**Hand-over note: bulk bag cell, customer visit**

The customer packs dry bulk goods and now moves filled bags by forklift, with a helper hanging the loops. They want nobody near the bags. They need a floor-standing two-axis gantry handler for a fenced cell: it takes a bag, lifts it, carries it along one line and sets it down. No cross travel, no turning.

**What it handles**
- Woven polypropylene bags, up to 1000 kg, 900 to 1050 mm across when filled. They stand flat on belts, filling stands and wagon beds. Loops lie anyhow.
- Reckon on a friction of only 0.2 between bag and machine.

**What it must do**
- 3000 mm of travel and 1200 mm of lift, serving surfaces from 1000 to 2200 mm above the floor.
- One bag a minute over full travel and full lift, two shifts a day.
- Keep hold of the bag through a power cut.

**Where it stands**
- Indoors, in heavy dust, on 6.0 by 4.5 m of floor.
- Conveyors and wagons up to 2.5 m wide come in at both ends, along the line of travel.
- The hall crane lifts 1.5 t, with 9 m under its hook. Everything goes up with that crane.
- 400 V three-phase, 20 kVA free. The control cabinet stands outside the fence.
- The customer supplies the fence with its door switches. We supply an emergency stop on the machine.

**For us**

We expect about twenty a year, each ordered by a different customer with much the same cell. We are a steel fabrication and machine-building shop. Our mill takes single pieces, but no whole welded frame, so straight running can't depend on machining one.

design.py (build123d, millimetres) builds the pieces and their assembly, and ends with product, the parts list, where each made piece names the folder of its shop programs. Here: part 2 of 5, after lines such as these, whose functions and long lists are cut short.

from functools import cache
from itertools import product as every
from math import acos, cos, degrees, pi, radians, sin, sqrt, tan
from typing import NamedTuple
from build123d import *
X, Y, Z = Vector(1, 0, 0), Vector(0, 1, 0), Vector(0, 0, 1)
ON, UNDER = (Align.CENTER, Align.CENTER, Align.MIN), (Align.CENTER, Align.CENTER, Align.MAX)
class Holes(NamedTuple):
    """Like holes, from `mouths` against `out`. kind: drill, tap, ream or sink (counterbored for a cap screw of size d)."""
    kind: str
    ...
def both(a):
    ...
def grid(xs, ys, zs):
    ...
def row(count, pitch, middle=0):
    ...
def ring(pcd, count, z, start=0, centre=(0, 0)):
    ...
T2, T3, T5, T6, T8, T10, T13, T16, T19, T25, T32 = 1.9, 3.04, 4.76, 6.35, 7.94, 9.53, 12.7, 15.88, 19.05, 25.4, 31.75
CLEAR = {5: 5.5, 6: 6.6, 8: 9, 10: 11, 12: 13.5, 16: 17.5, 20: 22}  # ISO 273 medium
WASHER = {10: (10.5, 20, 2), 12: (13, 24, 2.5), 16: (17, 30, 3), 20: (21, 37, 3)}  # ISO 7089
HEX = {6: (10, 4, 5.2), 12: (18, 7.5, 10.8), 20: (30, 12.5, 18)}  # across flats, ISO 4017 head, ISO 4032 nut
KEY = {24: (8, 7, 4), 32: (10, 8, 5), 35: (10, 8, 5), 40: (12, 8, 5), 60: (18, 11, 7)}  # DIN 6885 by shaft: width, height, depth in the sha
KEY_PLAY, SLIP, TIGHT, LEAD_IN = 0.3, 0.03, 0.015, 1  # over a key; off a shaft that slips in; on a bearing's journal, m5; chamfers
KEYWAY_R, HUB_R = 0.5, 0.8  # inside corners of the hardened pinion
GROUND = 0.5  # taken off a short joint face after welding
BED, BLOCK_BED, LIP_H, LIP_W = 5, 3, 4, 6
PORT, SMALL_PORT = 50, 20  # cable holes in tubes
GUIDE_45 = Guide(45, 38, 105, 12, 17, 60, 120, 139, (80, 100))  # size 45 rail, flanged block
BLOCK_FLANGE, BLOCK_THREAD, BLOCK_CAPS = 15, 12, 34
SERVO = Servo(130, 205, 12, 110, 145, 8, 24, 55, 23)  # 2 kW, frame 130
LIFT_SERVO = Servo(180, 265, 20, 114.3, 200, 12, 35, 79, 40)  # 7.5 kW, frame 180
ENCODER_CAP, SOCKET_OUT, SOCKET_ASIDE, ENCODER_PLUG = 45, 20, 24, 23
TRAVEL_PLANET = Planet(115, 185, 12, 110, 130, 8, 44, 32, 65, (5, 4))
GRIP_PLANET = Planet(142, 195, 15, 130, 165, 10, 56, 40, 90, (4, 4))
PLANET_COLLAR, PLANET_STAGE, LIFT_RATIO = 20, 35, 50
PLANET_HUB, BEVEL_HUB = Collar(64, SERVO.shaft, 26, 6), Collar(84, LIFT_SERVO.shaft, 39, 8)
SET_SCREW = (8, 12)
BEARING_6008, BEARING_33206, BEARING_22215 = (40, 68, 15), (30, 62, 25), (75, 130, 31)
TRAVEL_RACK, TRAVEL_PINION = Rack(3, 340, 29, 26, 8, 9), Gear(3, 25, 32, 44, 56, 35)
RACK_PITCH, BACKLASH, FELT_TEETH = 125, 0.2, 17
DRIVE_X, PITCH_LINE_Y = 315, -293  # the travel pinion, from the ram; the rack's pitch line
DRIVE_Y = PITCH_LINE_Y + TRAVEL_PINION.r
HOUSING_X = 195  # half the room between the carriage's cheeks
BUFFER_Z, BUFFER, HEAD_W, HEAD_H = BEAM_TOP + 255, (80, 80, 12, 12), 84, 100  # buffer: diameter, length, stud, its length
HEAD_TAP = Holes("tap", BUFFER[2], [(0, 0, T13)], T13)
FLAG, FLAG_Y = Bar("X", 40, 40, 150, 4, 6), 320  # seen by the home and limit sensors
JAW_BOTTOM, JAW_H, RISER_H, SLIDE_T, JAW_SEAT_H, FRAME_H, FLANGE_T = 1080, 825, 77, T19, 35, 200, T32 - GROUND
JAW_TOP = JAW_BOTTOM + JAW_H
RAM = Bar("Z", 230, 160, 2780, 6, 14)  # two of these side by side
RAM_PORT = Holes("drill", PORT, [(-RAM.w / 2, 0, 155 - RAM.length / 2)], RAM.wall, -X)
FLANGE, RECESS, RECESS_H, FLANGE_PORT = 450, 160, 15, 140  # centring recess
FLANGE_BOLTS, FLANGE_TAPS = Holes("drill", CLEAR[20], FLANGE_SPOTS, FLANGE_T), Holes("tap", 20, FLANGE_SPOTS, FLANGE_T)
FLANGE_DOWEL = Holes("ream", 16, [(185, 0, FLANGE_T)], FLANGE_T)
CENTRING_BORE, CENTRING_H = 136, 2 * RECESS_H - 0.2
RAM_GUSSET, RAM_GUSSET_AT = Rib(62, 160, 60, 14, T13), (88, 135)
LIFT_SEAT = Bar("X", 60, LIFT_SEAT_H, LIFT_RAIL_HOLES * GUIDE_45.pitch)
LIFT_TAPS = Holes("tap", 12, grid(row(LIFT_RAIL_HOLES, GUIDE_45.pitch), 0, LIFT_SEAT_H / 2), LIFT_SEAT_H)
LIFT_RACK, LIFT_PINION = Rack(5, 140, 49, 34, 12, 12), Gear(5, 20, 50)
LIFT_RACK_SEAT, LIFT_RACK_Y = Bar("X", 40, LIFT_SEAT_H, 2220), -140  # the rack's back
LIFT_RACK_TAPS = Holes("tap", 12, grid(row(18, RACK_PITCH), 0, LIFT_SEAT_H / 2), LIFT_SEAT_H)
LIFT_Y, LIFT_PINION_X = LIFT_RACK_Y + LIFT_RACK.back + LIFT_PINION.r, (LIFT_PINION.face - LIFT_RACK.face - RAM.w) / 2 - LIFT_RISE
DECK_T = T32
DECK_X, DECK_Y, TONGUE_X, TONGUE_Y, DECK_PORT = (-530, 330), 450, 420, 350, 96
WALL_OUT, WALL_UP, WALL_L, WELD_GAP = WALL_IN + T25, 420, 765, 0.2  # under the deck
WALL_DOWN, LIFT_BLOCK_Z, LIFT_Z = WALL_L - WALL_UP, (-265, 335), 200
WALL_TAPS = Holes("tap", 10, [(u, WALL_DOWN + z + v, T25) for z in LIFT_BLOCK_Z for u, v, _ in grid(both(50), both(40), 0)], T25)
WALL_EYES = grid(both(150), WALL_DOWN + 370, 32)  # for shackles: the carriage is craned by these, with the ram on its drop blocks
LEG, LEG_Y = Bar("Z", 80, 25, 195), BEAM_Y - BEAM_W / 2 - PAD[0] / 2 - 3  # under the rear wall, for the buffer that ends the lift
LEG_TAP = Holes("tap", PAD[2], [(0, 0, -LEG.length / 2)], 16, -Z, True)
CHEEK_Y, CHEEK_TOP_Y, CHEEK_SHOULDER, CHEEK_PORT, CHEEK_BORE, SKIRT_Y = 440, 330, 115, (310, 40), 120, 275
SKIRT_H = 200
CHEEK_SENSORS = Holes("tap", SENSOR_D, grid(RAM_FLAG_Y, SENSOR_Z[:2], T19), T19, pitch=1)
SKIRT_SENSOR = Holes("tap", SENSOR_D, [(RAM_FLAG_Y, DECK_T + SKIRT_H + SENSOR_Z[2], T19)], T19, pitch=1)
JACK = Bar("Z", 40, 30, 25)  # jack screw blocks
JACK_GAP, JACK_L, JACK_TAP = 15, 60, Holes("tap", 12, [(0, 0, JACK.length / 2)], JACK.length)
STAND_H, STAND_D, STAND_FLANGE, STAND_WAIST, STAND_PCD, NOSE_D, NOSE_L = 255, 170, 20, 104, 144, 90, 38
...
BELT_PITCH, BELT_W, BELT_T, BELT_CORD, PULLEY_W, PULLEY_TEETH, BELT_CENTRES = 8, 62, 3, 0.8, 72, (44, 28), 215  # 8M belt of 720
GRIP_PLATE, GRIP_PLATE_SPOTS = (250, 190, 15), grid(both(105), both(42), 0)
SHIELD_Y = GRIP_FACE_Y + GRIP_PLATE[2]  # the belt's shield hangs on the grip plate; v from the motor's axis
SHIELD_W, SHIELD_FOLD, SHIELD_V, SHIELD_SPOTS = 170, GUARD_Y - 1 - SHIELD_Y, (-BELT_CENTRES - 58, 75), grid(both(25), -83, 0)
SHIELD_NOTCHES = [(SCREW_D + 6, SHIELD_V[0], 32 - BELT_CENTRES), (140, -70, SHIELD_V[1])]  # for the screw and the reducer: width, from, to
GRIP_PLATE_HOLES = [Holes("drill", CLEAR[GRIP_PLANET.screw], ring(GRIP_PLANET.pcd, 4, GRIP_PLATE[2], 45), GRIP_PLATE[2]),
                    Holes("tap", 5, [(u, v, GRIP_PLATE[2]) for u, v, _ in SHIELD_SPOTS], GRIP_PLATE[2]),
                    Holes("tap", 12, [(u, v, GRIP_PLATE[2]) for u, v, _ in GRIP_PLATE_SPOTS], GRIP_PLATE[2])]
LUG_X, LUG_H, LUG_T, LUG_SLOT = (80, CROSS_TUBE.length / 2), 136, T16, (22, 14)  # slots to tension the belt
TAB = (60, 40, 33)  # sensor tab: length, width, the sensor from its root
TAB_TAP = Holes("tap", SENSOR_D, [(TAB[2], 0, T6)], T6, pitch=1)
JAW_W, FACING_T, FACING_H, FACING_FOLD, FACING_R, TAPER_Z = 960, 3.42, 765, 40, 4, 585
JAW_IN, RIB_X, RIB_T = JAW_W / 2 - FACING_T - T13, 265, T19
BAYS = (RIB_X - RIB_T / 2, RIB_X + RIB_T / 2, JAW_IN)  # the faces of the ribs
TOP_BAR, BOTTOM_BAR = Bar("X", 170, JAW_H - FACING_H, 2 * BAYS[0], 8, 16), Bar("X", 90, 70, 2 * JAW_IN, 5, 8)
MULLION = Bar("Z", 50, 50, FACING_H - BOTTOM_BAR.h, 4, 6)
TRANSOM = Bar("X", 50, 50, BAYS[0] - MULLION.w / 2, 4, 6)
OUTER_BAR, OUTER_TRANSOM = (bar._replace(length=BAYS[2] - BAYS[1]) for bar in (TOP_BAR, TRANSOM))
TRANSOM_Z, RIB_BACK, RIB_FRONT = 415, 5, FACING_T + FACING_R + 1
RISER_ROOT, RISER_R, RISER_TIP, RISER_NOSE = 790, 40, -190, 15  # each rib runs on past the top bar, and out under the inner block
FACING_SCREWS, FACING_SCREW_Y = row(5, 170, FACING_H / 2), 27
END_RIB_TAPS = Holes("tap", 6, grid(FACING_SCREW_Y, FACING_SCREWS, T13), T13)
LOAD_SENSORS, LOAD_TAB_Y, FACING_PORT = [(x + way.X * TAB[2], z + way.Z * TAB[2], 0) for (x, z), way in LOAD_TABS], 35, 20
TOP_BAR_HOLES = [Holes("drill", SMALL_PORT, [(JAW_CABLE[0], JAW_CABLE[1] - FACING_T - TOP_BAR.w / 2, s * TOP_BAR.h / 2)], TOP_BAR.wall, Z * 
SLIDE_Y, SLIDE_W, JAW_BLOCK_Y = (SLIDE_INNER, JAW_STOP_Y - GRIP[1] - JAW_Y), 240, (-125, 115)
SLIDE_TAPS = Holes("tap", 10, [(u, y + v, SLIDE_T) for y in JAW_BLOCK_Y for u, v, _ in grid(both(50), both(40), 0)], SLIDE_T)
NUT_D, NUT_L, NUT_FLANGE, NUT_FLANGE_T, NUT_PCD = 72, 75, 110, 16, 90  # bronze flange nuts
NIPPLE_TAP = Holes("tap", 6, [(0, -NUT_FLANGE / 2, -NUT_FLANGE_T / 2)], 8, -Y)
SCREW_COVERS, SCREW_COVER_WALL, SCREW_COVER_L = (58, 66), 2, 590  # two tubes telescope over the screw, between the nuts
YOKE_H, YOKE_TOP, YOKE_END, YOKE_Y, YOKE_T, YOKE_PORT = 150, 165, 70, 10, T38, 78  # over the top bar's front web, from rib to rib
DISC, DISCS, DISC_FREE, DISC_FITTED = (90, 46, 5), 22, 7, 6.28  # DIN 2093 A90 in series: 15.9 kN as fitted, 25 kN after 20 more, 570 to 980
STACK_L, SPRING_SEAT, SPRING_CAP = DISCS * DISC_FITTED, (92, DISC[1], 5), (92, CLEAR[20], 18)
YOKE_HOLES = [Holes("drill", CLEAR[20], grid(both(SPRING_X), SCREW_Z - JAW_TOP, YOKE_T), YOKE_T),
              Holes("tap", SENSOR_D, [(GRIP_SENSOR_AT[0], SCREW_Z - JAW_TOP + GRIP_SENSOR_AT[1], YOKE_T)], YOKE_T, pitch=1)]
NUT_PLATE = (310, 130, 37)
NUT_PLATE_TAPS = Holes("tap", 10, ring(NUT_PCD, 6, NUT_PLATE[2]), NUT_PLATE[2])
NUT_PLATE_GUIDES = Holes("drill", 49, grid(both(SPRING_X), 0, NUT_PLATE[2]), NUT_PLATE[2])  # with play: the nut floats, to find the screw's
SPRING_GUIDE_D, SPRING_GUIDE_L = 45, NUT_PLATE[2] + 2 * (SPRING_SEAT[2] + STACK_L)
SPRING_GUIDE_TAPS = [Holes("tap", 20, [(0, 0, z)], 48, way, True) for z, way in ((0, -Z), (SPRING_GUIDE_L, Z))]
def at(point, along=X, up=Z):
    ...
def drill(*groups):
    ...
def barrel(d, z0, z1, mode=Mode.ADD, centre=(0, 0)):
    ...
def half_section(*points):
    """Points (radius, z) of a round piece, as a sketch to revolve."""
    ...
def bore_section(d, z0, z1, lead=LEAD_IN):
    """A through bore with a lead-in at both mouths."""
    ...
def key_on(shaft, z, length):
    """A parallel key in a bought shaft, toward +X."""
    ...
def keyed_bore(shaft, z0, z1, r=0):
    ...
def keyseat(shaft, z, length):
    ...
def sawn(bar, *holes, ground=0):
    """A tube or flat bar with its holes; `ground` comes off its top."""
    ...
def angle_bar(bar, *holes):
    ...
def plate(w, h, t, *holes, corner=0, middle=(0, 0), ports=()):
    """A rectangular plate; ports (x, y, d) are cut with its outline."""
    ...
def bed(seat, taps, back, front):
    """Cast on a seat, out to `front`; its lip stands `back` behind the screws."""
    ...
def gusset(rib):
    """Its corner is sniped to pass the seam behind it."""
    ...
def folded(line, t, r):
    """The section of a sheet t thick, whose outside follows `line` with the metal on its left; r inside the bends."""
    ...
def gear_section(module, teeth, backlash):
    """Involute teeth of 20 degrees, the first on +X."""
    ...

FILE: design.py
def make_buffer_head():
    return plate(HEAD_W, HEAD_H, T13, HEAD_TAP, corner=8)


def make_sensor_flag():
    return sawn(FLAG)


def make_tray_arm():
    return sawn(TRAY_ARM, TRAY_ARM_TAPS)


def make_tray():
    with BuildPart() as part:
        with BuildSketch(Plane.YZ):
            add(folded([(-TRAY_W / 2, TRAY_H), (-TRAY_W / 2, 0), (TRAY_W / 2, 0), (TRAY_W / 2, TRAY_H)], T2, SHEET_R))
        extrude(amount=TRAY_L / 2, both=True)
        drill(Holes("drill", CLEAR[6], grid(TRAY_ARMS, TRAY_SPOTS, T2), T2))
    return part.part


# ================================================================ carriage
def make_deck():
    """The carriage's plate, on six blocks."""
    with BuildPart() as part:
        with BuildSketch():
            with Locations((sum(DECK_X) / 2, 0)):
                RectangleRounded(DECK_X[1] - DECK_X[0], 2 * DECK_Y, 10)
            with Locations((TONGUE_X / 2, 0)):
                RectangleRounded(TONGUE_X, 2 * TONGUE_Y, 30)  # under the travel drive
            Rectangle(2 * (HOUSING_X + WELD_GAP), 2 * (WALL_OUT + WELD_GAP), mode=Mode.SUBTRACT)
            with Locations((DRIVE_X, DRIVE_Y)):
                Circle(DECK_PORT / 2, mode=Mode.SUBTRACT)
        extrude(amount=DECK_T)
        drill(*DECK_HOLES)
    return part.part


def make_guide_wall():
    return plate(2 * HOUSING_X, WALL_L, T25, WALL_TAPS, middle=(0, WALL_L / 2), ports=WALL_EYES)


def make_stop_leg():
    return sawn(LEG, LEG_TAP)


def cheek(ports, *holes, seat=None):
    with BuildPart() as part:
        with BuildSketch():
            side = [(CHEEK_Y, 0), (CHEEK_Y, CHEEK_SHOULDER), (CHEEK_TOP_Y, WALL_UP)]
            Polygon(*side, *((-u, v) for u, v in reversed(side)), align=None)
            for u, v, d in ports:
                with Locations((u, v)):
                    Circle(d / 2, mode=Mode.SUBTRACT)
        extrude(amount=T19)
        if seat:
            with Locations((*seat[0], CHEEK_T)):
                Box(seat[1][0] - seat[0][0], seat[1][1] - seat[0][1], GROUND, align=Align.MIN, mode=Mode.SUBTRACT)
        drill(*holes)
    return part.part


def make_drive_cheek():
    return cheek([(-LIFT_Y, LIFT_Z, CHEEK_BORE), (-CHEEK_PORT[0], CHEEK_PORT[1], PORT)], *CHEEK_HOLES, seat=CHEEK_SEAT)


def make_sensor_cheek():
    return cheek([(*CHEEK_PORT, PORT)], CHEEK_SENSORS)


def make_skirt():
    """Closes the guide housing under the deck."""
    return plate(2 * SKIRT_Y, SKIRT_H, T19, SKIRT_SENSOR, middle=(0, SKIRT_H / 2))


def make_jack_block():
    return sawn(JACK, JACK_TAP)


def stand_outside():
    n, f, w, c = NOSE_D / 2, STAND_D / 2, STAND_WAIST / 2, LEAD_IN
    return [(n - c, -NOSE_L), (n, c - NOSE_L), (n, 0), (f - c, 0), (f, c), (f, STAND_FLANGE), (w, STAND_FLANGE),
            (w, STAND_H - STAND_FLANGE), (f, STAND_H - STAND_FLANGE), (f, STAND_H - c), (f - c, STAND_H)]


def stand_inside():
    s, b, c, floor = TRAVEL_PLANET.spigot / 2, BEARING_6008[1] / 2, LEAD_IN, STAND_H - STAND_RECESS
    return [(s + c, STAND_H), (s, STAND_H - c), (s, floor), (STAND_ROOM / 2, floor), (STAND_ROOM / 2, STAND_ROOM_Z), (STAND_THROAT / 2, STAND_ROOM_Z),
            (STAND_THROAT / 2, SEAT_END), (b, SEAT_END), (b, c - NOSE_L), (b + c, -NOSE_L)]


def make_drive_stand():
    with BuildPart() as part:
        revolve(half_section(*stand_outside(), *stand_inside()), Axis.Z)
        drill(STAND_SCREWS, *STAND_ACCESS, STAND_TOP, STAND_WINDOWS, NOSE_TAPS)
    return part.part


def shaft_outline():
    """From the pinion's end: its seat, a collar, both journals, the lock nut's thread, the coupling's seat."""
    p, j, top, c = (TRAVEL_PINION.bore - SLIP) / 2, (BEARING_6008[0] + TIGHT) / 2, (TRAVEL_PLANET.shaft - SLIP) / 2, LEAD_IN
    collar, thread, end = PINION_Z + TRAVEL_PINION.length, BEARING_6008[0] / 2, SEAT_END + THREAD_L
    return [(p - c, PINION_Z + 1), (p, PINION_Z + 1 + c), (p, collar), (COLLAR_D / 2, collar), (COLLAR_D / 2, -NOSE_L), (j, -NOSE_L), (j, SEAT_END - RELIEF[1] + 1),
            (thread, SEAT_END + 1), (thread, end - c), (thread - c, end), (top, end), (top, SHAFT_TOP - c), (top - c, SHAFT_TOP)]


def make_pinion_shaft():
    with BuildPart() as part:
        revolve(half_section((0, PINION_Z + 1), *shaft_outline(), (0, SHAFT_TOP)), Axis.Z)
        for z in SHAFT_RELIEFS:
            barrel(COLLAR_D, z, z + RELIEF[1], Mode.SUBTRACT)
            barrel(RELIEF[0], z, z + RELIEF[1])
        for key in SHAFT_KEYS:
            keyseat(*key)
        drill(SHAFT_TAP)
    return part.part


def sleeve(outside, inside, length, *holes):
    """A plain ring with its four edges broken."""
    with BuildPart() as part:
        with BuildSketch(Plane.XZ) as section:
            with Locations(((outside + inside) / 4, length / 2)):
                Rectangle((outside - inside) / 2, length)
            chamfer(section.vertices(), LEAD_IN / 2)
        revolve(axis=Axis.Z)
        drill(*holes)
    return part.part


def make_bearing_cap():
    return sleeve(NOSE_D, BEARING_CAP_BORE, BEARING_CAP_T, BEARING_CAP_HOLES)


def make_outer_spacer():
    return sleeve(*OUTER_SPACER, SPACER_L)


def make_inner_spacer():
    return sleeve(*INNER_SPACER, SPACER_L)


def make_travel_pinion():
    gear = TRAVEL_PINION
    with BuildPart() as part:
        extrude(gear_section(gear.module, gear.teeth, BACKLASH), amount=gear.face)
        barrel(gear.hub, gear.face, gear.length)
        fillet(part.edges().filter_by(GeomType.CIRCLE).filter_by(lambda e: abs(e.radius - gear.hub / 2) < 0.01).sort_by(Axis.Z)[0], HUB_R)
        keyed_bore(gear.bore, 0, gear.length, KEYWAY_R)
        revolve(bore_section(gear.bore, 0, gear.length), Axis.Z, mode=Mode.SUBTRACT)
    return part.part


def lift_shaft_outline():
    """From the teeth: the neck, the bearing's journal, the seat in the gearbox's hollow shaft."""
    n, j, s, c = LIFT_NECK / 2, (BEARING_22215[0] + TIGHT) / 2, (BEVEL_BORE - SLIP) / 2, LEAD_IN
    first, second = LIFT_SHOULDERS
    return [(n, LIFT_PINION.face), (n, first), (j, first), (j, second - c), (j - c, second), (s, second), (s, LIFT_SHAFT_END - c), (s - c, LIFT_SHAFT_END)]


def make_lift_pinion():
    with BuildPart() as part:
        extrude(gear_section(LIFT_PINION.module, LIFT_PINION.teeth, BACKLASH), amount=LIFT_PINION.face)
        with BuildSketch(Plane.XZ):
            Polygon((0, LIFT_PINION.face), *lift_shaft_outline(), (0, LIFT_SHAFT_END), align=None)
            for d, z in zip((BEARING_22215[0], BEVEL_BORE), LIFT_SHOULDERS):
                with Locations(((d - LIFT_RELIEF) / 2 + LIFT_CORNER, z + LIFT_CORNER)):
                    Rectangle(LIFT_CORNER, LIFT_CORNER, align=Align.MAX)
                    Circle(LIFT_CORNER, mode=Mode.SUBTRACT)
        revolve(axis=Axis.Z)
        fillet(part.edges().filter_by(GeomType.CIRCLE).filter_by(lambda e: abs(e.radius - LIFT_NECK / 2) < 0.01).sort_by(Axis.Z)[0], HUB_R)
        keyseat(*LIFT_KEY)
        drill(LIFT_SHAFT_TAP)
    return part.part


def end_washer_outline(d, t, screw):
    head, hole, c = 2.24 * screw / 2, CLEAR[screw] / 2, LEAD_IN
    return [(d / 2, 0), (d / 2, t - c), (d / 2 - c, t)], [(hole, 0), (hole, t - head + hole), (head, t)]


def end_washer(*size):
    """Holds a hub on its shaft, by an ISO 10642 screw."""
    outside, inside = end_washer_outline(*size)
    with BuildPart() as part:
        revolve(half_section(*outside, *reversed(inside)), Axis.Z)
    return part.part


def make_travel_washer():
    return end_washer(*TRAVEL_WASHER)


def make_lift_washer():
    return end_washer(*LIFT_WASHER)


def make_lift_plate():
    """One bore takes the pinion's bearing and the gearbox's spigot."""
    with BuildPart() as part:
        with BuildSketch():
            with Locations((sum(LIFT_PLATE_U) / 2, 0)):
                RectangleRounded(LIFT_PLATE_U[1] - LIFT_PLATE_U[0], 2 * LIFT_PLATE_V, 15)
        extrude(amount=LIFT_PLATE_T)
        revolve(bore_section(BEVEL_SPIGOT, 0, LIFT_PLATE_T), Axis.Z, mode=Mode.SUBTRACT)
        drill(LIFT_PLATE_SCREWS, LIFT_PLATE_SINKS)
    return part.part


def make_tow_arm():
    """Draws the travel chain along."""
    return plate(TOW_W, TOW_Y[1] - TOW_Y[0], TOW_T, TOW_HOLES, TOW_TAPS, corner=6, middle=(0, sum(TOW_Y) / 2))


def bracket_holes(size):
    _, high, foot, t, _ = size
    return [Holes("drill", CLEAR[8], grid(foot - BRACKET_HOLE_IN, both(BRACKET_HOLE_Y), t), t),
            Holes("tap", 6, grid(0, both(TAB_HOLE_Y), high - BRACKET_TAB_DOWN), t, -X)]


def bracket(size, *holes):
    wide, high, foot, t, r = size
    with BuildPart() as part:
        with BuildSketch(Plane.XZ):
            add(folded([(0, high), (0, 0), (foot, 0)], t, r))
        extrude(amount=wide / 2, both=True)
        drill(*holes)
    return part.part


def make_chain_mast():
    return bracket(MAST, *bracket_holes(MAST))


def make_chain_horn():
    return bracket(HORN, *bracket_holes(HORN))


# ================================================================ ram
def make_ram_tube():
    return sawn(RAM, RAM_PORT)


def coupling_flange(mouth, *holes):
    """Half of the joint between ram and clamp; the centring recess opens at z = mouth."""
    way, r = (1 if mouth == 0 else -1), RECESS / 2
    with BuildPart() as part:
        with BuildSketch():
            RectangleRounded(FLANGE, FLANGE, 15)
            Circle(FLANGE_PORT / 2, mode=Mode.SUBTRACT)
        extrude(amount=FLANGE_T)
        floor = mouth + way * RECESS_H
        revolve(half_section((0, mouth), (r + LEAD_IN, mouth), (r, mouth + way * LEAD_IN), (r, floor), (0, floor)), Axis.Z, mode=Mode.SUBTRACT)
        drill(*holes)
    return part.part


def make_ram_flange():
    return coupling_flange(0, FLANGE_BOLTS, FLANGE_DOWEL)


def make_clamp_pad():
    return coupling_flange(FLANGE_T, FLANGE_TAPS, FLANGE_DOWEL)


def make_centring_ring():
    return sleeve(RECESS - 2 * SLIP, CENTRING_BORE, CENTRING_H)


def make_ram_gusset():
    return gusset(RAM_GUSSET)


def make_lift_rail_seat():
    return sawn(LIFT_SEAT, LIFT_TAPS)


def make_lift_rack_seat():
    return sawn(LIFT_RACK_SEAT, LIFT_RACK_TAPS)


def make_ram_cap():
    return plate(RAM.w - RAM.wall, 2 * RAM.h - RAM.wall, T19, RAM_CAP_TAPS, corner=RAM.r - RAM.wall / 2, ports=[RAM_PORT_AT])


def make_ram_head():
    return plate(RAM_HEAD_W, RAM_HEAD_L, HEAD_T, RAM_HEAD_HOLES, HORN_TAPS, corner=10, ports=[RAM_PORT_AT])


def make_head_rib():
    return plate(*HEAD_RIB, middle=(HEAD_RIB[0] / 2, HEAD_RIB[1] / 2))


def make_drop_block():
    """Ends the lowering. The ram is set down on the two before anyone works under it or on its drive; they don't catch a fall."""
    return sawn(DROP_BLOCK, DROP_TAPS)


def make_shelf_pad():
    return plate(SHELF_PAD_W, SHELF.h, T19, SHELF_TAPS, middle=(0, SHELF.h / 2))


def make_stop_shelf():
    return angle_bar(SHELF, SHELF_HOLES)


def make_shelf_finger():
    return bracket(FINGER)


def make_shelf_gusset():
    return gusset(SHELF_GUSSET)


# ================================================================ clamp
def make_side_tube():
    return sawn(SIDE_TUBE, *SIDE_TUBE_HOLES)


def make_cross_tube():
    return sawn(CROSS_TUBE, *CROSS_TUBE_HOLES)


def make_end_tube():
    return sawn(END_TUBE)


def make_jaw_rail_seat():
    return sawn(JAW_SEAT, JAW_SEAT_TAPS, SPACER_TAPS)


def make_end_seat():
    return sawn(END_SEAT, *END_SEAT_HOLES, ground=GROUND)


def make_middle_seat():
    return sawn(MID_SEAT, MID_SEAT_TAPS, ground=GROUND)


def make_motor_lug():
    with BuildPart() as part:
        with BuildSketch():
            with Locations((sum(LUG_X) / 2, 0)):
                Rectangle(LUG_X[1] - LUG_X[0], LUG_H)
            with Locations(*(p for p in GRIP_PLATE_SPOTS if p[0] > 0)):
                SlotOverall(*LUG_SLOT, rotation=90, mode=Mode.SUBTRACT)
        extrude(amount=LUG_T)
    return part.part


def make_grip_plate():
    """Carries the grip reducer by its spigot."""
    with BuildPart() as part:
        with BuildSketch():
            RectangleRounded(*GRIP_PLATE[:2], 10)
        extrude(amount=GRIP_PLATE[2])
        revolve(bore_section(GRIP_PLANET.spigot, 0, GRIP_PLATE[2]), Axis.Z, mode=Mode.SUBTRACT)
        drill(*GRIP_PLATE_HOLES)
    return part.part


def make_sensor_tab():
    return plate(*TAB[:2], T6, TAB_TAP, middle=(TAB[0] / 2, 0))


def make_bearing_block():
    """Takes the whole thrust of one jaw, should that meet the bag alone."""
    seat, wide = PILLOW_SEAT, BEARING_33206[2]
    with BuildPart() as part:
        with BuildSketch():
            Circle(PILLOW_D / 2)
            with Locations((0, PILLOW_H / 2)):
                Rectangle(PILLOW_D, PILLOW_H)
            with Locations((0, PILLOW_H - PILLOW_FOOT_T / 2)):
                Rectangle(PILLOW_FOOT, PILLOW_FOOT_T)
            Circle(PILLOW_THROAT / 2, mode=Mode.SUBTRACT)
        extrude(amount=PILLOW_T)
        revolve(half_section((0, 0), (seat / 2 + LEAD_IN, 0), (seat / 2, LEAD_IN), (seat / 2, wide), (0, wide)), Axis.Z, mode=Mode.SUBTRACT)
        barrel(PILLOW_RELIEF[0], wide, PILLOW_RELIEF[1], Mode.SUBTRACT)
        drill(PILLOW_HOLES)
    return part.part


def make_jaw_stop():
    return angle_bar(JAW_STOP, JAW_STOP_HOLES)


def make_stop_gusset():
    return gusset(JAW_STOP_GUSSET)


def make_belt_shield():
    """Covers the belt's inner side and both its strands."""
    w = SHIELD_W / 2
    with BuildPart() as part:
        with BuildSketch(Plane.XZ.offset(-SHIELD_V[1])):
            add(folded([(-w, SHIELD_FOLD), (-w, 0), (w, 0), (w, SHIELD_FOLD)], T2, SHEET_R))
        extrude(amount=SHIELD_V[1] - SHIELD_V[0])
        for wide, v0, v1 in SHIELD_NOTCHES:
            with Locations((0, (v0 + v1) / 2, 0)):
                Box(wide, v1 - v0, T2, align=ON, mode=Mode.SUBTRACT)
        drill(SHIELD_HOLES)
    return part.part


SHIELD_HOLES = Holes("drill", CLEAR[5], [(u, v, T2) for u, v, _ in SHIELD_SPOTS], T2)
GUARD_HOLES = Holes("drill", COVER_HOLE, [(u, PILLOW_H - T2, GUARD_Y + T2 - y) for u, y, _ in GUARD_SPOTS], T2, -Y)


def make_belt_guard():
    """Closes the shield from outside and below. About the screw's axis, z toward the belt; its foot lies under the end seat."""
    floor, foot = GUARD_Y + T2 - SHIELD_Y, GUARD_Y + T2 - GUARD_FOOT
    with BuildPart() as part:
        with BuildSketch(Plane.YZ):
            add(folded([(-GUARD_DOWN, floor), (-GUARD_DOWN, 0), (0, 0)], T2, SHEET_R))
            add(folded([(PILLOW_H, foot), (PILLOW_H, T2), (0, T2)], T2, SHEET_R))
        extrude(amount=GUARD_W / 2, both=True)
        barrel(GUARD_PORT, 0, T2, Mode.SUBTRACT)
        with Locations((0, PILLOW_H, foot)):
            Box(GUARD_NOTCH[0], 2 * T2, GUARD_FOOT - GUARD_NOTCH[1], align=ON, mode=Mode.SUBTRACT)
        drill(GUARD_HOLES)
    return part.part


HOOD_HOLES = [Holes("drill", COVER_HOLE, grid(both(JAW_RAIL_X), HOOD_TOP_Y, T2), T2),
              Holes("drill", COVER_HOLE, grid(HOOD_END_X, FRAME_Y + T2, -T2 - FRAME_H - COVER_SCREW_DOWN), T2, Y)]
COVER_HOLES = [Holes("drill", COVER_HOLE, grid(T2, COVER_SCREW_Y, -FRAME_H - COVER_SCREW_DOWN), T2, X),
               Holes("drill", SIDE_PORT[2], [(T2, SIDE_PORT[0], -SIDE_PORT[1])], T2, X),
               Holes("drill", COVER_HOLE, grid(JAW_RAIL_X - FRAME_X, HOOD_SCREW_Y, T2), T2)]


def make_hood():
    """Half of the clamp's top, folded down over its end."""
    with BuildPart() as part:
        with BuildSketch(Plane.YZ):
            add(folded([(FRAME_Y + T2, T2 - COVER_H), (FRAME_Y + T2, T2), (HOOD_SEAM, T2)], T2, SHEET_R))
        extrude(amount=FRAME_X + T2, both=True)
        Box(FLANGE + 2 * HOOD_GAP, FLANGE + 2 * HOOD_GAP, T2, align=ON, mode=Mode.SUBTRACT)
        drill(*HOOD_HOLES)
    return part.part


def make_side_cover():
    """Its fold lies on the side tube, under the hoods."""
    with BuildPart() as part:
        with BuildSketch(Plane.XZ):
            add(folded([(T2, 2 * T2 - COVER_H), (T2, T2), (-COVER_FOLD, T2)], T2, SHEET_R))
        extrude(amount=SIDE_TUBE.length / 2, both=True)
        drill(*COVER_HOLES)
    return part.part


# ================================================================ jaws
def make_top_bar():
    return sawn(TOP_BAR, *TOP_BAR_HOLES)


def make_outer_bar():
    return sawn(OUTER_BAR)


def make_bottom_bar():
    return sawn(BOTTOM_BAR)


def make_mullion():
    return sawn(MULLION)


def make_transom():
    return sawn(TRANSOM)


def make_outer_transom():
    return sawn(OUTER_TRANSOM)


def rib(foot, t, *holes):
    """Takes the clamping moment from the facing up to the slide plate in one piece; `foot` is its lower end, from the front."""
    back, top = FACING_T + TOP_BAR.w + RIB_BACK, JAW_H + RISER_H
    root = Vector(foot[0][0], RISER_ROOT)
    with BuildPart() as part:
        with BuildSketch() as sketch:
            Polygon(*foot, (back, TAPER_Z), (back, top), (RISER_TIP, top), (RISER_TIP, top - RISER_NOSE), root, align=None)
            fillet(sketch.vertices().sort_by_distance(root)[0], RISER_R)
        extrude(amount=t)
        drill(*holes)
    return part.part


def make_end_rib():
    """Closes the bars and takes the facing's screws."""
    low = FACING_T + BOTTOM_BAR.w + RIB_BACK
    return rib([(RIB_FRONT, 0), (low, 0), (low, BOTTOM_BAR.h)], T13, END_RIB_TAPS)


def make_inner_rib():
    return rib([(FACING_T, BOTTOM_BAR.h), (FACING_T + BOTTOM_BAR.w - RIB_BACK, BOTTOM_BAR.h)], RIB_T)


FACING_HOLES = [Holes("drill", CLEAR[6], grid(s * JAW_W / 2, FACING_SCREWS, -FACING_SCREW_Y), FACING_T, X * s) for s in both(1)]


def make_facing():
    """Brushed stainless, folded round the end ribs; z runs toward the load."""
    with BuildPart() as part:
        with BuildSketch(Plane.XZ):
            add(folded([(JAW_W / 2, -FACING_FOLD), (JAW_W / 2, 0), (-JAW_W / 2, 0), (-JAW_W / 2, -FACING_FOLD)], FACING_T, FACING_R))
        extrude(amount=-FACING_H)
        drill(*FACING_HOLES, Holes("drill", FACING_PORT, LOAD_SENSORS, FACING_T))
    return part.part


def make_slide_plate():
    return plate(SLIDE_W, SLIDE_Y[1] - SLIDE_Y[0], SLIDE_T, SLIDE_TAPS, corner=5, middle=(0, sum(SLIDE_Y) / 2))


def make_yoke():
    """The spring guides pull it shut; the nut plate pushes it open."""
    with BuildPart() as part:
        with BuildSketch():
            side = [(BAYS[0], 0), (BAYS[0], YOKE_END), (YOKE_TOP, YOKE_H)]
            Polygon(*side, *((-u, v) for u, v in reversed(side)), align=None)
            with Locations((0, SCREW_Z - JAW_TOP)):
                Circle(YOKE_PORT / 2, mode=Mode.SUBTRACT)
        extrude(amount=YOKE_T)
        drill(*YOKE_HOLES)
    return part.part

def make_nut_plate():
    with BuildPart() as part:
        with BuildSketch():
            RectangleRounded(*NUT_PLATE[:2], 15)
        extrude(amount=NUT_PLATE[2])
        revolve(bore_section(NUT_D, 0, NUT_PLATE[2]), Axis.Z, mode=Mode.SUBTRACT)
        drill(NUT_PLATE_TAPS, NUT_PLATE_GUIDES)
    return part.part


def make_spring_guide():
    with BuildPart() as part:
        barrel(SPRING_GUIDE_D, 0, SPRING_GUIDE_L)
        chamfer(part.edges().filter_by(GeomType.CIRCLE), LEAD_IN)
        drill(*SPRING_GUIDE_TAPS)
    return part.part


def make_spring_seat():
    return sleeve(*SPRING_SEAT)


def make_spring_cap():
    return sleeve(*SPRING_CAP)


def screw_cover(d):
    with BuildPart() as part:
        barrel(d, 0, SCREW_COVER_L)
        barrel(d - 2 * SCREW_COVER_WALL, 0, SCREW_COVER_L, Mode.SUBTRACT)
    return part.part


def make_inner_screw_cover():
    return screw_cover(SCREW_COVERS[0])


def make_outer_screw_cover():
    return screw_cover(SCREW_COVERS[1])


def make_cover_flange():
    """Lies under the nut's screws."""
    with BuildPart() as part:
        with BuildSketch():
            Circle(NUT_FLANGE / 2)
            Circle(SCREW_COVERS[0] / 2 - SCREW_COVER_WALL, mode=Mode.SUBTRACT)
            with PolarLocations(NUT_PCD / 2, 6):
                Circle(CLEAR[10] / 2, mode=Mode.SUBTRACT)
        extrude(amount=T3)
    return part.part


# ================================================================ bought: fasteners
def shank(d, length):
    revolve(half_section((0, 0), (0, -length), (d / 2 - 0.6, -length), (d / 2, 0.6 - length), (d / 2, 0)), Axis.Z)


def hexagon(flats, z0, z1, mode=Mode.ADD):
    with BuildSketch(Plane.XY.offset(z0)) as sketch:
        RegularPolygon(flats / 2, 6, major_radius=False)
    extrude(sketch.sketch, amount=z1 - z0, mode=mode)


@cache
def make_fastener(name):
    """A screw, nut, washer or dowel by its standard's name."""
    standard, size = name.split()
    d, length = (*map(float, size.lstrip("M").split("x")), 0)[:2]
    with BuildPart() as part:
        if standard == "ISO4762":
            head = {4: 7, 5: 8.5, 6: 10, 8: 13, 10: 16, 12: 18, 16: 24, 20: 30}[d] / 2
            shank(d, length)
            revolve(half_section((0, 0), (head, 0), (head, 0.9 * d), (head - 0.1 * d, d), (0, d)), Axis.Z)
            hexagon({4: 3, 5: 4, 6: 5, 8: 6, 10: 8, 12: 10, 16: 14, 20: 17}[d], 0.45 * d, d, Mode.SUBTRACT)
        elif standard == "ISO7380":
            head = {5: 9.5, 6: 10.5}[d] / 2
            shank(d, length)
            revolve(half_section((0, 0), (head, 0), (head, 0.08 * d), (0.82 * head, 0.33 * d), (0.48 * head, 0.55 * d), (0, 0.55 * d)), Axis.Z)
            hexagon(d - 2, 0.2 * d, 0.55 * d, Mode.SUBTRACT)
        elif standard == "ISO10642":
            shank(d, length)
            revolve(half_section((0, 0), (0, -0.62 * d), (d / 2, -0.62 * d), (1.12 * d, 0)), Axis.Z)
            hexagon(d - 4, -0.4 * d, 0, Mode.SUBTRACT)
        elif standard == "ISO4026":
            shank(d, length)
            hexagon(d / 2, -0.6 * d, 0, Mode.SUBTRACT)
        elif standard == "ISO4017":
            shank(d, length)
            hexagon(HEX[d][0], 0, HEX[d][1])
        elif standard == "ISO4032":
            hexagon(HEX[d][0], 0, HEX[d][2])
            barrel(d, 0, HEX[d][2], Mode.SUBTRACT)
        elif standard == "ISO7089":
            barrel(WASHER[d][1], 0, WASHER[d][2])
            barrel(WASHER[d][0], 0, WASHER[d][2], Mode.SUBTRACT)
        else:
            barrel(d, 0, length)
            chamfer(part.edges().filter_by(GeomType.CIRCLE), d / 10)
    return part.part


def make_key(shaft, _, length):
    w, h, _ = KEY[shaft]
    with BuildPart() as part:
        with BuildSketch():
            SlotOverall(length - SLIP, w - SLIP)
        extrude(amount=h)
    return part.part


def make_cover_spacer():
    flats, d, long = SPACER
    with BuildPart() as part:
        shank(d, long)
        hexagon(flats, 0, COVER_SPACER_L)
        barrel(d, COVER_SPACER_L - long, COVER_SPACER_L, Mode.SUBTRACT)
    return part.part


def make_grease_nipple():
    with BuildPart() as part:
        shank(NIPPLE_TAP.d, 5.5)
        hexagon(7, 0, 3)
        revolve(half_section((0, 3), (2.5, 3), (2.5, 6), (3.25, 7.5), (2, 10), (0, 10)), Axis.Z)
    return part.part


def make_lock_nut():
    with BuildPart() as part:
        barrel(LOCK_NUT[0], 0, LOCK_NUT[1])
        barrel(BEARING_6008[0], 0, LOCK_NUT[1], Mode.SUBTRACT)
        barrel(LOCK_NUT[0], 0, 1, Mode.SUBTRACT)
        revolve(half_section((BEARING_6008[0] / 2, 0), (COLLAR_D / 2, 0), (LOCK_NUT[0] / 2, 1), (BEARING_6008[0] / 2, 1)), Axis.Z)
        with PolarLocations(LOCK_NUT[0] / 2, 4):
            Box(5, 6, LOCK_NUT[1], align=ON, mode=Mode.SUBTRACT)
    return part.part


# ================================================================ bought: guides, racks, bearings, buffers
def rail_section(guide, play=0):
    """Across a rail that stands on z = 0; its waist takes the block's balls."""
    w, h = guide.w / 2, guide.h
    side = [(w, 0), (w, 0.3 * h), (0.72 * w, 0.45 * h), (0.72 * w, 0.6 * h), (w, 0.75 * h), (w, 0.92 * h), (0.85 * w, h)]
    with BuildSketch(Plane.YZ) as sketch:
        Polygon(*side, *((-u, v) for u, v in reversed(side)), align=None)
        if play:
            offset(amount=play, kind=Kind.INTERSECTION)
    return sketch.sketch


def rail_seats(guide, count):
    return [Pos(x, 0, guide.h - guide.sink) for x in row(count, guide.pitch)]


def make_rail(guide, count):
    with BuildPart() as part:
        extrude(rail_section(guide), amount=count * guide.pitch / 2, both=True)
        with Locations(*rail_seats(guide, count)):
            Cylinder((1.5 * guide.screw + 2) / 2, guide.sink, align=ON, mode=Mode.SUBTRACT)
            Cylinder(CLEAR[guide.screw] / 2, guide.h, align=UNDER, mode=Mode.SUBTRACT)
    return part.part


def block_spots(guide, z):
    return grid(both(guide.holes[0] / 2), both(guide.holes[1] / 2), z)


def make_block(guide, hole):
    """A ball block with its end caps and wipers; a flanged one has its holes right through."""
    low, steel, flanged = guide.h / 4, guide.block_l - BLOCK_CAPS, guide is GUIDE_45
    waist = 80 if flanged else guide.block_w
    with BuildPart() as part:
        with Locations((0, 0, low)):
            Box(steel, waist, guide.total - low, align=ON)
            Box(guide.block_l, waist - 3, guide.total - low - 2, align=ON)
        if flanged:
            with Locations((0, 0, guide.total)):
                Box(steel, guide.block_w, BLOCK_FLANGE, align=UNDER)
        extrude(rail_section(guide, 0.04), amount=guide.block_l, both=True, mode=Mode.SUBTRACT)
        drill(Holes("drill", hole, block_spots(guide, guide.total), BLOCK_FLANGE if flanged else BLOCK_THREAD))
    return part.part


def make_block_bed(guide, screw):
    """On a block's back, with its lip down one side."""
    half = guide.block_w / 2
    with BuildPart() as part:
        with BuildSketch(Plane.YZ):
            Polygon((-half, 0), (half, 0), (half, -LIP_H), (half + LIP_W, -LIP_H), (half + LIP_W, BLOCK_BED), (-half, BLOCK_BED), align=None)
        extrude(amount=(guide.block_l - BLOCK_CAPS) / 2, both=True)
        drill(Holes("drill", CLEAR[screw], block_spots(guide, BLOCK_BED), BLOCK_BED))
    return part.part


def make_rail_bed(guide, seat, taps):
    return bed(seat, taps, guide.w / 2, seat.w / 2)


def make_rack_bed(rack, seat, taps):
    """Ends behind the roots of the teeth, clear of the pinion."""
    return bed(seat, taps, rack.hole_in, rack.back - rack.hole_in - 1.25 * rack.module)


def rack_holes(rack, taps):
    return Holes("sink", rack.screw, [(x, rack.hole_in - rack.back, rack.face) for x, _, _ in taps.mouths], rack.face)


def make_rack(rack, taps):
    """Its pitch line is the X axis; the teeth point along +Y."""
    m, pitch, slope = rack.module, pi * rack.module, tan(radians(20))
    tip, root = pitch / 4 - m * slope, pitch / 4 + 1.25 * m * slope
    teeth = [p for x in row(rack.teeth, pitch) for p in ((x - root, -1.25 * m), (x - tip, m), (x + tip, m), (x + root, -1.25 * m))]
    end = rack.length / 2
    with BuildPart() as part:
        with BuildSketch():
            Polygon((-end, -rack.back), (end, -rack.back), (end, -1.25 * m), *reversed(teeth), (-end, -1.25 * m), align=None)
        extrude(amount=rack.face)
        drill(rack_holes(rack, taps))
    return part.part


def make_bearing_ring(size, inner, corner=0):
    """The inner ring with its balls, or the outer ring with its seals; rollers are drawn alike."""
    bore, outside, wide = size
    mid, ball = (bore + outside) / 4, 0.145 * (outside - bore)
    with BuildPart() as part:
        if inner:
            barrel(2 * mid - 1.5 * ball, 0, wide)
            with Locations((0, 0, wide / 2)):
                with PolarLocations(mid, 10):
                    Sphere(ball)
            barrel(bore, 0, wide, Mode.SUBTRACT)
            if corner:
                revolve(bore_section(bore, 0, wide, corner), Axis.Z, mode=Mode.SUBTRACT)
        else:
            barrel(outside, 0, wide)
            barrel(2 * mid + 1.5 * ball, 0, wide, Mode.SUBTRACT)
            for z in (0.6, wide - 1.6):
                barrel(outside - 2, z, z + 1)
            barrel(2 * mid - 1.5 * ball + 0.1, 0, wide, Mode.SUBTRACT)
            with Locations((0, 0, wide / 2)):
                Torus(mid, ball + 0.04, mode=Mode.SUBTRACT)
    return part.part


def make_buffer(d, length, stud, stud_l):
    with BuildPart() as part:
        barrel(d, 0, length)
        fillet(part.edges().sort_by(Axis.Z)[-1], 0.35 * length)
        shank(stud, stud_l)
    return part.part


def make_felt_pinion(gear):
    with BuildPart() as part:
        extrude(gear_section(gear.module, FELT_TEETH, 2 * BACKLASH), amount=gear.face)
        barrel(FELT_BORE + 0.1, 0, gear.face, Mode.SUBTRACT)
    return part.part


def make_felt_axle(gear, off):
    """Hollow, with a push-in fitting for the hose in the side of its foot."""
    end = off + gear.face + 0.2
    with BuildPart() as part:
        shank(*FELT_STUD)
        hexagon(17, 0, off - 0.2)
        barrel(FELT_BORE, 0, end)
        barrel(20, end, end + 3)
        with Locations(at((0, 0, off / 2), Y, X)):
            Cylinder(4, FELT_INLET, align=ON)
        barrel(4, off / 2, end + 3, Mode.SUBTRACT)
    return part.part


def make_lubricator():
    """The pump on its foot, with the grease cartridge on top."""
    with BuildPart() as part:
        with BuildSketch():
            RectangleRounded(PUMP[0] + 44, 30, 6)
        extrude(amount=PUMP_FOOT_T)
        with BuildSketch():
            RectangleRounded(*PUMP[:2], 10)
        extrude(amount=PUMP[2])
        barrel(PUMP_CARTRIDGE[0], PUMP[2], PUMP[2] + PUMP_CARTRIDGE[1])
        with Locations(*(at(p, X, -Y) for p in PUMP_OUTLETS), at(PUMP_PLUG, Y, X)):
            Cylinder(7, 25, align=UNDER)
        drill(Holes("drill", CLEAR[6], PUMP_SCREWS, PUMP_FOOT_T))
    return part.part


# ================================================================ bought: motors and gearing; each stands on its flange, its shaft toward -Z
def servo_sockets(servo):
    """The mouths of the power and the encoder socket, each with its thread."""
    x = servo.frame / 2 + SOCKET_OUT
    return [((x, SOCKET_ASIDE, 0.68 * servo.length), servo.plug), ((x, -SOCKET_ASIDE, servo.length + ENCODER_CAP / 2), ENCODER_PLUG)]


def make_servo_case(servo):
    f, long = servo.frame, servo.length
    with BuildPart() as part:
        with BuildSketch():
            RectangleRounded(f, f, 8)
        extrude(amount=servo.flange)
        with BuildSketch(Plane.XY.offset(servo.flange)):
            Rectangle(f, f)
            with PolarLocations(servo.pcd / 2 + f / 4 - 1.3 * servo.screw, 4, 45):
                RectangleRounded(f / 2, f / 2, 4, mode=Mode.SUBTRACT)
            with PolarLocations(f / 2, 4):
                with GridLocations(0, f / 7, 1, 4):
                    Rectangle(6, f / 20, mode=Mode.SUBTRACT)  # cooling flutes
        extrude(amount=long - servo.flange)
        with BuildSketch(Plane.XY.offset(long)):
            RectangleRounded(0.8 * f, 0.8 * f, 0.22 * f)
        extrude(amount=ENCODER_CAP)
        barrel(servo.spigot - SLIP, -4, 0)
        for mouth, d in servo_sockets(servo):
            with Locations(at(mouth, Y, X)):
                Cylinder(d / 2, SOCKET_OUT + 0.16 * f, align=UNDER)
        barrel(0.84 * f, servo.flange + 10, long - 12, Mode.SUBTRACT)
        barrel(0.55 * f, long + 2, long + ENCODER_CAP - 5, Mode.SUBTRACT)
        barrel(servo.shaft + 6.1, -4, long + 2, Mode.SUBTRACT)
        drill(Holes("drill", CLEAR[servo.screw], ring(servo.pcd, 4, servo.flange, 45), servo.flange))
    return part.part


def make_servo_stator(servo):
    f, z0, z1 = servo.frame, servo.flange + 14, 0.66 * servo.length
    with BuildPart() as part:
        barrel(0.84 * f, z0 + 14, z1 - 14)
        barrel(0.76 * f, z0, z1)  # the winding's heads
        barrel(0.52 * f, z0, z1, Mode.SUBTRACT)
    return part.part


def make_servo_rotor(servo):
    with BuildPart() as part:
        barrel(servo.shaft - SLIP, -servo.shaft_l, 0)
        key_on(servo.shaft, 17 - servo.shaft_l, 30)
        barrel(servo.shaft + 6, -4, servo.length)
        barrel(0.52 * servo.frame - 1.5, servo.flange + 28, 0.66 * servo.length - 14)  # magnets
        barrel(10, servo.length, servo.length + 24)
    return part.part


def make_servo_brake(servo):
    with BuildPart() as part:
        barrel(0.8 * servo.frame, 0.72 * servo.length, servo.length - 12)
        barrel(servo.shaft + 7, 0, servo.length, Mode.SUBTRACT)
    return part.part


def make_servo_encoder(servo):
    with BuildPart() as part:
        barrel(58, servo.length + 2, servo.length + 34)
        barrel(10.2, servo.length, servo.length + 26, Mode.SUBTRACT)
    return part.part


def make_plug(d):
    """An angled, keyed motor plug; its lead leaves along +X."""
    with BuildPart() as part:
        barrel(d + 6, -10, 8)
        barrel(d, 8, 8 + d)
        with Locations(at((0, 0, 8 + d / 2), Y, X)):
            Cylinder(d / 2 - 1, 1.6 * d, align=ON)
        barrel(d, -10, 0, Mode.SUBTRACT)
    return part.part


def collar_holes(hub, flange):
    """The screw's counterbore, its way to the slit, and its thread beyond."""
    at_y = lambda y: [(-hub.arm, y, flange - hub.down)]
    return [Holes("drill", 1.5 * hub.screw + 2, at_y(hub.d), hub.d - hub.screw, Y), Holes("drill", CLEAR[hub.screw], at_y(hub.screw), hub.screw, Y),
            Holes("tap", hub.screw, at_y(-1), hub.d / 2, Y)]


def collar(hub, flange):
    z = flange - hub.down
    barrel(hub.d, z - 1.5 * hub.screw, z + 1.5 * hub.screw)
    with Locations((-hub.d / 2, 0, z - 1.5 * hub.screw)):
        Box(hub.d, 2, hub.down, align=ON, mode=Mode.SUBTRACT)
    drill(*collar_holes(hub, flange))


def collar_room(hub):
    """Under a motor's flange: the room for a clamping hub, and the driver's way to its screw."""
    Cylinder(hub.d / 2 + 2, hub.down + 1.5 * hub.screw + 2, align=UNDER, mode=Mode.SUBTRACT)
    with Locations(at((-hub.arm, 0, -hub.down), X, Y)):
        Cylinder(0.75 * hub.screw + 1.5, hub.d, align=ON, mode=Mode.SUBTRACT)


def planetary_taps(gears):
    return [Holes("tap", gears.screw, ring(gears.pcd, 4, 0, 45), gears.flange, -Z), Holes("tap", SERVO.screw, ring(SERVO.pcd, 4, gears.length, 45), 18)]


def make_planetary_case(gears):
    long = gears.length
    with BuildPart() as part:
        with BuildSketch():
            RectangleRounded(gears.frame, gears.frame, 8)
        extrude(amount=gears.flange)
        barrel(gears.spigot - SLIP, -12, 0)
        barrel(gears.spigot - 2, gears.flange, long)
        with BuildSketch(Plane.XY.offset(long)):
            RectangleRounded(SERVO.frame, SERVO.frame, 8)
        extrude(amount=-18)
        barrel(2 * gears.ring, 45, 45 + PLANET_STAGE * len(gears.stages), Mode.SUBTRACT)  # the ring gear
        barrel(gears.shaft + 8.1, -12, long, Mode.SUBTRACT)
        barrel(SERVO.spigot, long - 6, long, Mode.SUBTRACT)
        with Locations((0, 0, long)):
            collar_room(PLANET_HUB)
        drill(*planetary_taps(gears))
    return part.part


def make_planetary_member(gears, k):
    """Member k from the output: the sun of the stage before it and the carrier and planets of its own."""
    sun = lambda ratio: 2 * gears.ring / (ratio - 1)
    z, long, stages = 47 + PLANET_STAGE * k, gears.length, gears.stages
    with BuildPart() as part:
        if k == 0:
            barrel(gears.shaft - SLIP, -gears.shaft_l, 0)
            key_on(gears.shaft, -(gears.shaft_l + PLANET_COLLAR) / 2, gears.shaft_l - PLANET_COLLAR - 4)
            barrel(gears.shaft + 8, -PLANET_COLLAR, z)
        else:
            barrel(sun(stages[k - 1]), z - PLANET_STAGE + 9, z)
        if k < len(stages):
            barrel(2 * gears.ring - 8, z, z + 8)
            for x, y, _ in ring(gears.ring + sun(stages[k]) / 2, 3, 0):
                barrel(gears.ring - sun(stages[k]) / 2 - 0.6, z + 8, z + 30, centre=(x, y))
        else:
            barrel(gears.shaft + 8, z, long - PLANET_HUB.down)
            collar(PLANET_HUB, long)
            keyed_bore(SERVO.shaft, long - SERVO.shaft_l - 2, long)
    return part.part


BEVEL_TAPS = [Holes("tap", 10, LIFT_PLATE_SINKS.mouths, 22, -Z),
              Holes("tap", LIFT_SERVO.screw, [(BEVEL_OFFSET + u, BEVEL_FLANGE_V, BEVEL_Z + v) for u, v, _ in ring(LIFT_SERVO.pcd, 4, 0, 45)], 20, Y)]


def make_gearbox_case():
    """On its mounting face, with the motor's flange toward +Y."""
    motor, deep = at((BEVEL_OFFSET, BEVEL_FLANGE_V, BEVEL_Z), Z, Y), BEVEL_BODY[1] - BEVEL_BODY[0]
    with BuildPart() as part:
        with BuildSketch(Plane.XY.offset(BEVEL_BODY[0])):
            with Locations((sum(BEVEL_U) / 2, 0)):
                RectangleRounded(BEVEL_U[1] - BEVEL_U[0], 2 * BEVEL_V, 14)
        extrude(amount=deep)
        with Locations(*grid(sum(BEVEL_U) / 2, row(5, 42), BEVEL_BODY[1])):
            Box(BEVEL_U[1] - BEVEL_U[0], 28, 20, mode=Mode.SUBTRACT)  # between the cooling ribs
        with Locations((BEVEL_U[1], BEVEL_SEAM, BEVEL_BODY[0])):
            Box(6, 4, deep, align=ON, mode=Mode.SUBTRACT)
        with Locations(*(at((BEVEL_U[1], v, z), Y, X) for z, v, _ in BEVEL_PLUGS)):
            Cylinder(11, 4, align=ON)
            Cylinder(4, 4, align=ON, mode=Mode.SUBTRACT)
        barrel(BEVEL_PCD + 22, 0, BEVEL_BODY[0])
        barrel(LIFT_NECK + 11, BEVEL_BODY[0], BEVEL_END - 2)
        barrel(BEVEL_SPIGOT - SLIP, -5, 0)
        with Locations(motor):
            Box(LIFT_SERVO.frame, LIFT_SERVO.frame, 20, align=UNDER)
            Cylinder(58, BEVEL_FLANGE_V - BEVEL_V + 20, align=UNDER)
            Cylinder(LIFT_SERVO.spigot / 2, 6, align=UNDER, mode=Mode.SUBTRACT)
            Cylinder(28.05, BEVEL_FLANGE_V + 30, align=UNDER, mode=Mode.SUBTRACT)
            collar_room(BEVEL_HUB)
        barrel(2 * BEVEL_OFFSET - 36, BEVEL_Z - 32, BEVEL_Z + 32, Mode.SUBTRACT)
        barrel(LIFT_NECK + 0.1, -5, BEVEL_END, Mode.SUBTRACT)
        drill(*BEVEL_TAPS)
    return part.part


def make_gearbox_input():
    """Hangs under the motor's flange."""
    with BuildPart() as part:
        barrel(56, -100, -BEVEL_HUB.down)
        collar(BEVEL_HUB, 0)
        barrel(36, -BEVEL_FLANGE_V, -100)
        barrel(48, -BEVEL_FLANGE_V - 25, -BEVEL_FLANGE_V + 25)
        keyed_bore(LIFT_SERVO.shaft, -LIFT_SERVO.shaft_l - 2, 0)
    return part.part


def make_gearbox_wheel():
    """On its hollow, keyed shaft, which bears on the support bearing's inner ring."""
    start = BEARING_22215[2] - LIFT_PLATE_T
    with BuildPart() as part:
        barrel(LIFT_NECK, start, BEVEL_END)
        barrel(2 * BEVEL_OFFSET - 49, BEVEL_Z - 22, BEVEL_Z + 22)
        keyed_bore(BEVEL_BORE, start, BEVEL_END)
    return part.part


def set_screw_taps(outside, bore, *levels):
    return Holes("tap", SET_SCREW[0], grid(0, outside / 2, levels), (outside - bore) / 2 + 1, Y)


def make_coupling():
    """Two keyed hubs."""
    with BuildPart() as part:
        barrel(COUPLING_D, 0, COUPLING_HUB)
        barrel(COUPLING_D - 2, COUPLING_HUB, COUPLING_L - COUPLING_HUB)
        barrel(COUPLING_D, COUPLING_L - COUPLING_HUB, COUPLING_L)
        keyed_bore(TRAVEL_PLANET.shaft, 0, COUPLING_L)
        drill(set_screw_taps(COUPLING_D, TRAVEL_PLANET.shaft, *COUPLING_SCREWS))
    return part.part


def make_lead_screw():
    """Right-handed at one end, left-handed at the other."""
    with BuildPart() as part:
        barrel(BEARING_33206[0] + TIGHT, *both(JOURNAL_Y + BEARING_33206[2] + 2))
        barrel(SCREW_NECK - SLIP, *both(JOURNAL_Y))
        barrel(SCREW_D, *SCREW_THREAD)
        barrel(SCREW_D, -SCREW_THREAD[1], -SCREW_THREAD[0])
        key_on(SCREW_NECK, SCREW_THREAD[1] + PULLEY_W / 2, PULLEY_W - 5)
    return part.part


NUT_HOLES = Holes("drill", CLEAR[10], ring(NUT_PCD, 6, -NUT_FLANGE_T), NUT_FLANGE_T, -Z)


def make_lead_nut():
    with BuildPart() as part:
        barrel(NUT_FLANGE, -NUT_FLANGE_T, 0)
        barrel(NUT_D - SLIP, 0, NUT_L - NUT_FLANGE_T)
        barrel(SCREW_D + 0.1, -NUT_FLANGE_T, NUT_L, Mode.SUBTRACT)
        drill(NUT_HOLES, NIPPLE_TAP, NIPPLE_TAP._replace(d=3, depth=NUT_FLANGE / 2))
    return part.part


def make_disc_stack():
    """Discs in series, as fitted: the end ones bear with their rims."""
    outer, inner, t, rise = DISC[0] / 2, DISC[1] / 2, DISC[2], DISC_FITTED
    with BuildPart() as part:
        for k in range(DISCS):
            low, high = k * rise, (k + 1) * rise
            rim, eye = (low, high - t) if k % 2 == 0 else (high - t, low)
            revolve(half_section((inner, eye), (inner + 1, eye), (outer - 7, rim), (outer, rim), (outer, rim + t),
                                 (outer - 7, rim + t), (inner + 1, eye + t), (inner, eye + t)), Axis.Z)
    return part.part


def pulley_radius(teeth):
    return teeth * BELT_PITCH / (2 * pi) - BELT_CORD


def make_pulley(teeth, bore, flanged):
    with BuildPart() as part:
        with BuildSketch():
            Circle(pulley_radius(teeth))
            with PolarLocations(pulley_radius(teeth) - 0.8, teeth):
                Circle(2.5, mode=Mode.SUBTRACT)
        extrude(amount=PULLEY_W)
        for z in (0, PULLEY_W - 2) * flanged:
            barrel(2 * pulley_radius(teeth) + 12, z, z + 2)
        keyed_bore(bore, 0, PULLEY_W)
        drill(set_screw_taps(2 * pulley_radius(teeth), bore, PULLEY_W / 2))
    return part.part


def make_belt():
    """Round the screw's pulley at the origin and the motor's along +X."""
    big, small = map(pulley_radius, PULLEY_TEETH)
    lean = acos((big - small) / BELT_CENTRES)
    with BuildPart() as part:
        for more, mode in ((BELT_T, Mode.ADD), (0, Mode.SUBTRACT)):
            a, b = ([(x + (r + more) * cos(lean), s * (r + more) * sin(lean)) for s in both(1)] for x, r in ((0, big), (BELT_CENTRES, small)))
            with BuildSketch():
                with BuildLine():
                    ThreePointArc(a[0], (-big - more, 0), a[1])
                    ThreePointArc(b[0], (BELT_CENTRES + small + more, 0), b[1])
                    Line(a[0], b[0])
                    Line(a[1], b[1])
                make_face()
            extrude(amount=BELT_W, mode=mode)
    return part.part


# ================================================================ bought: chains and electrics
def make_link(chain, inner):
    """From its first pin along +X. An inner link carries the pins."""
    near = chain.inner_w / 2 if inner else (chain.w + chain.inner_w) / 4
    far = (chain.w + chain.inner_w) / 4 - LINK_PLAY if inner else chain.w / 2
    with BuildPart() as part:
        with BuildSketch(Plane.XY.offset(near)):
            with Locations((chain.pitch / 2, 0)):
                SlotCenterToCenter(chain.pitch, chain.h)
        extrude(amount=far - near)
        with Locations(*grid(chain.pitch / 2, both((chain.h + chain.inner_h) / 4), 0)):
            Box(0.4 * chain.pitch, (chain.h - chain.inner_h) / 2, far, align=ON)
        for x in (0, chain.pitch):
            barrel(chain.h / 3 - LINK_PLAY * inner, near, chain.w / 2, Mode.ADD if inner else Mode.SUBTRACT, (x, 0))
        mirror(about=Plane.XY)
    return part.part


def tab_holes(chain):
    return Holes("drill", CLEAR[6], grid(TAB_HOLE_X, -chain.inner_h / 2, both(TAB_HOLE_Y)), (chain.h - chain.inner_h) / 2 + TAB_RISE, Y)
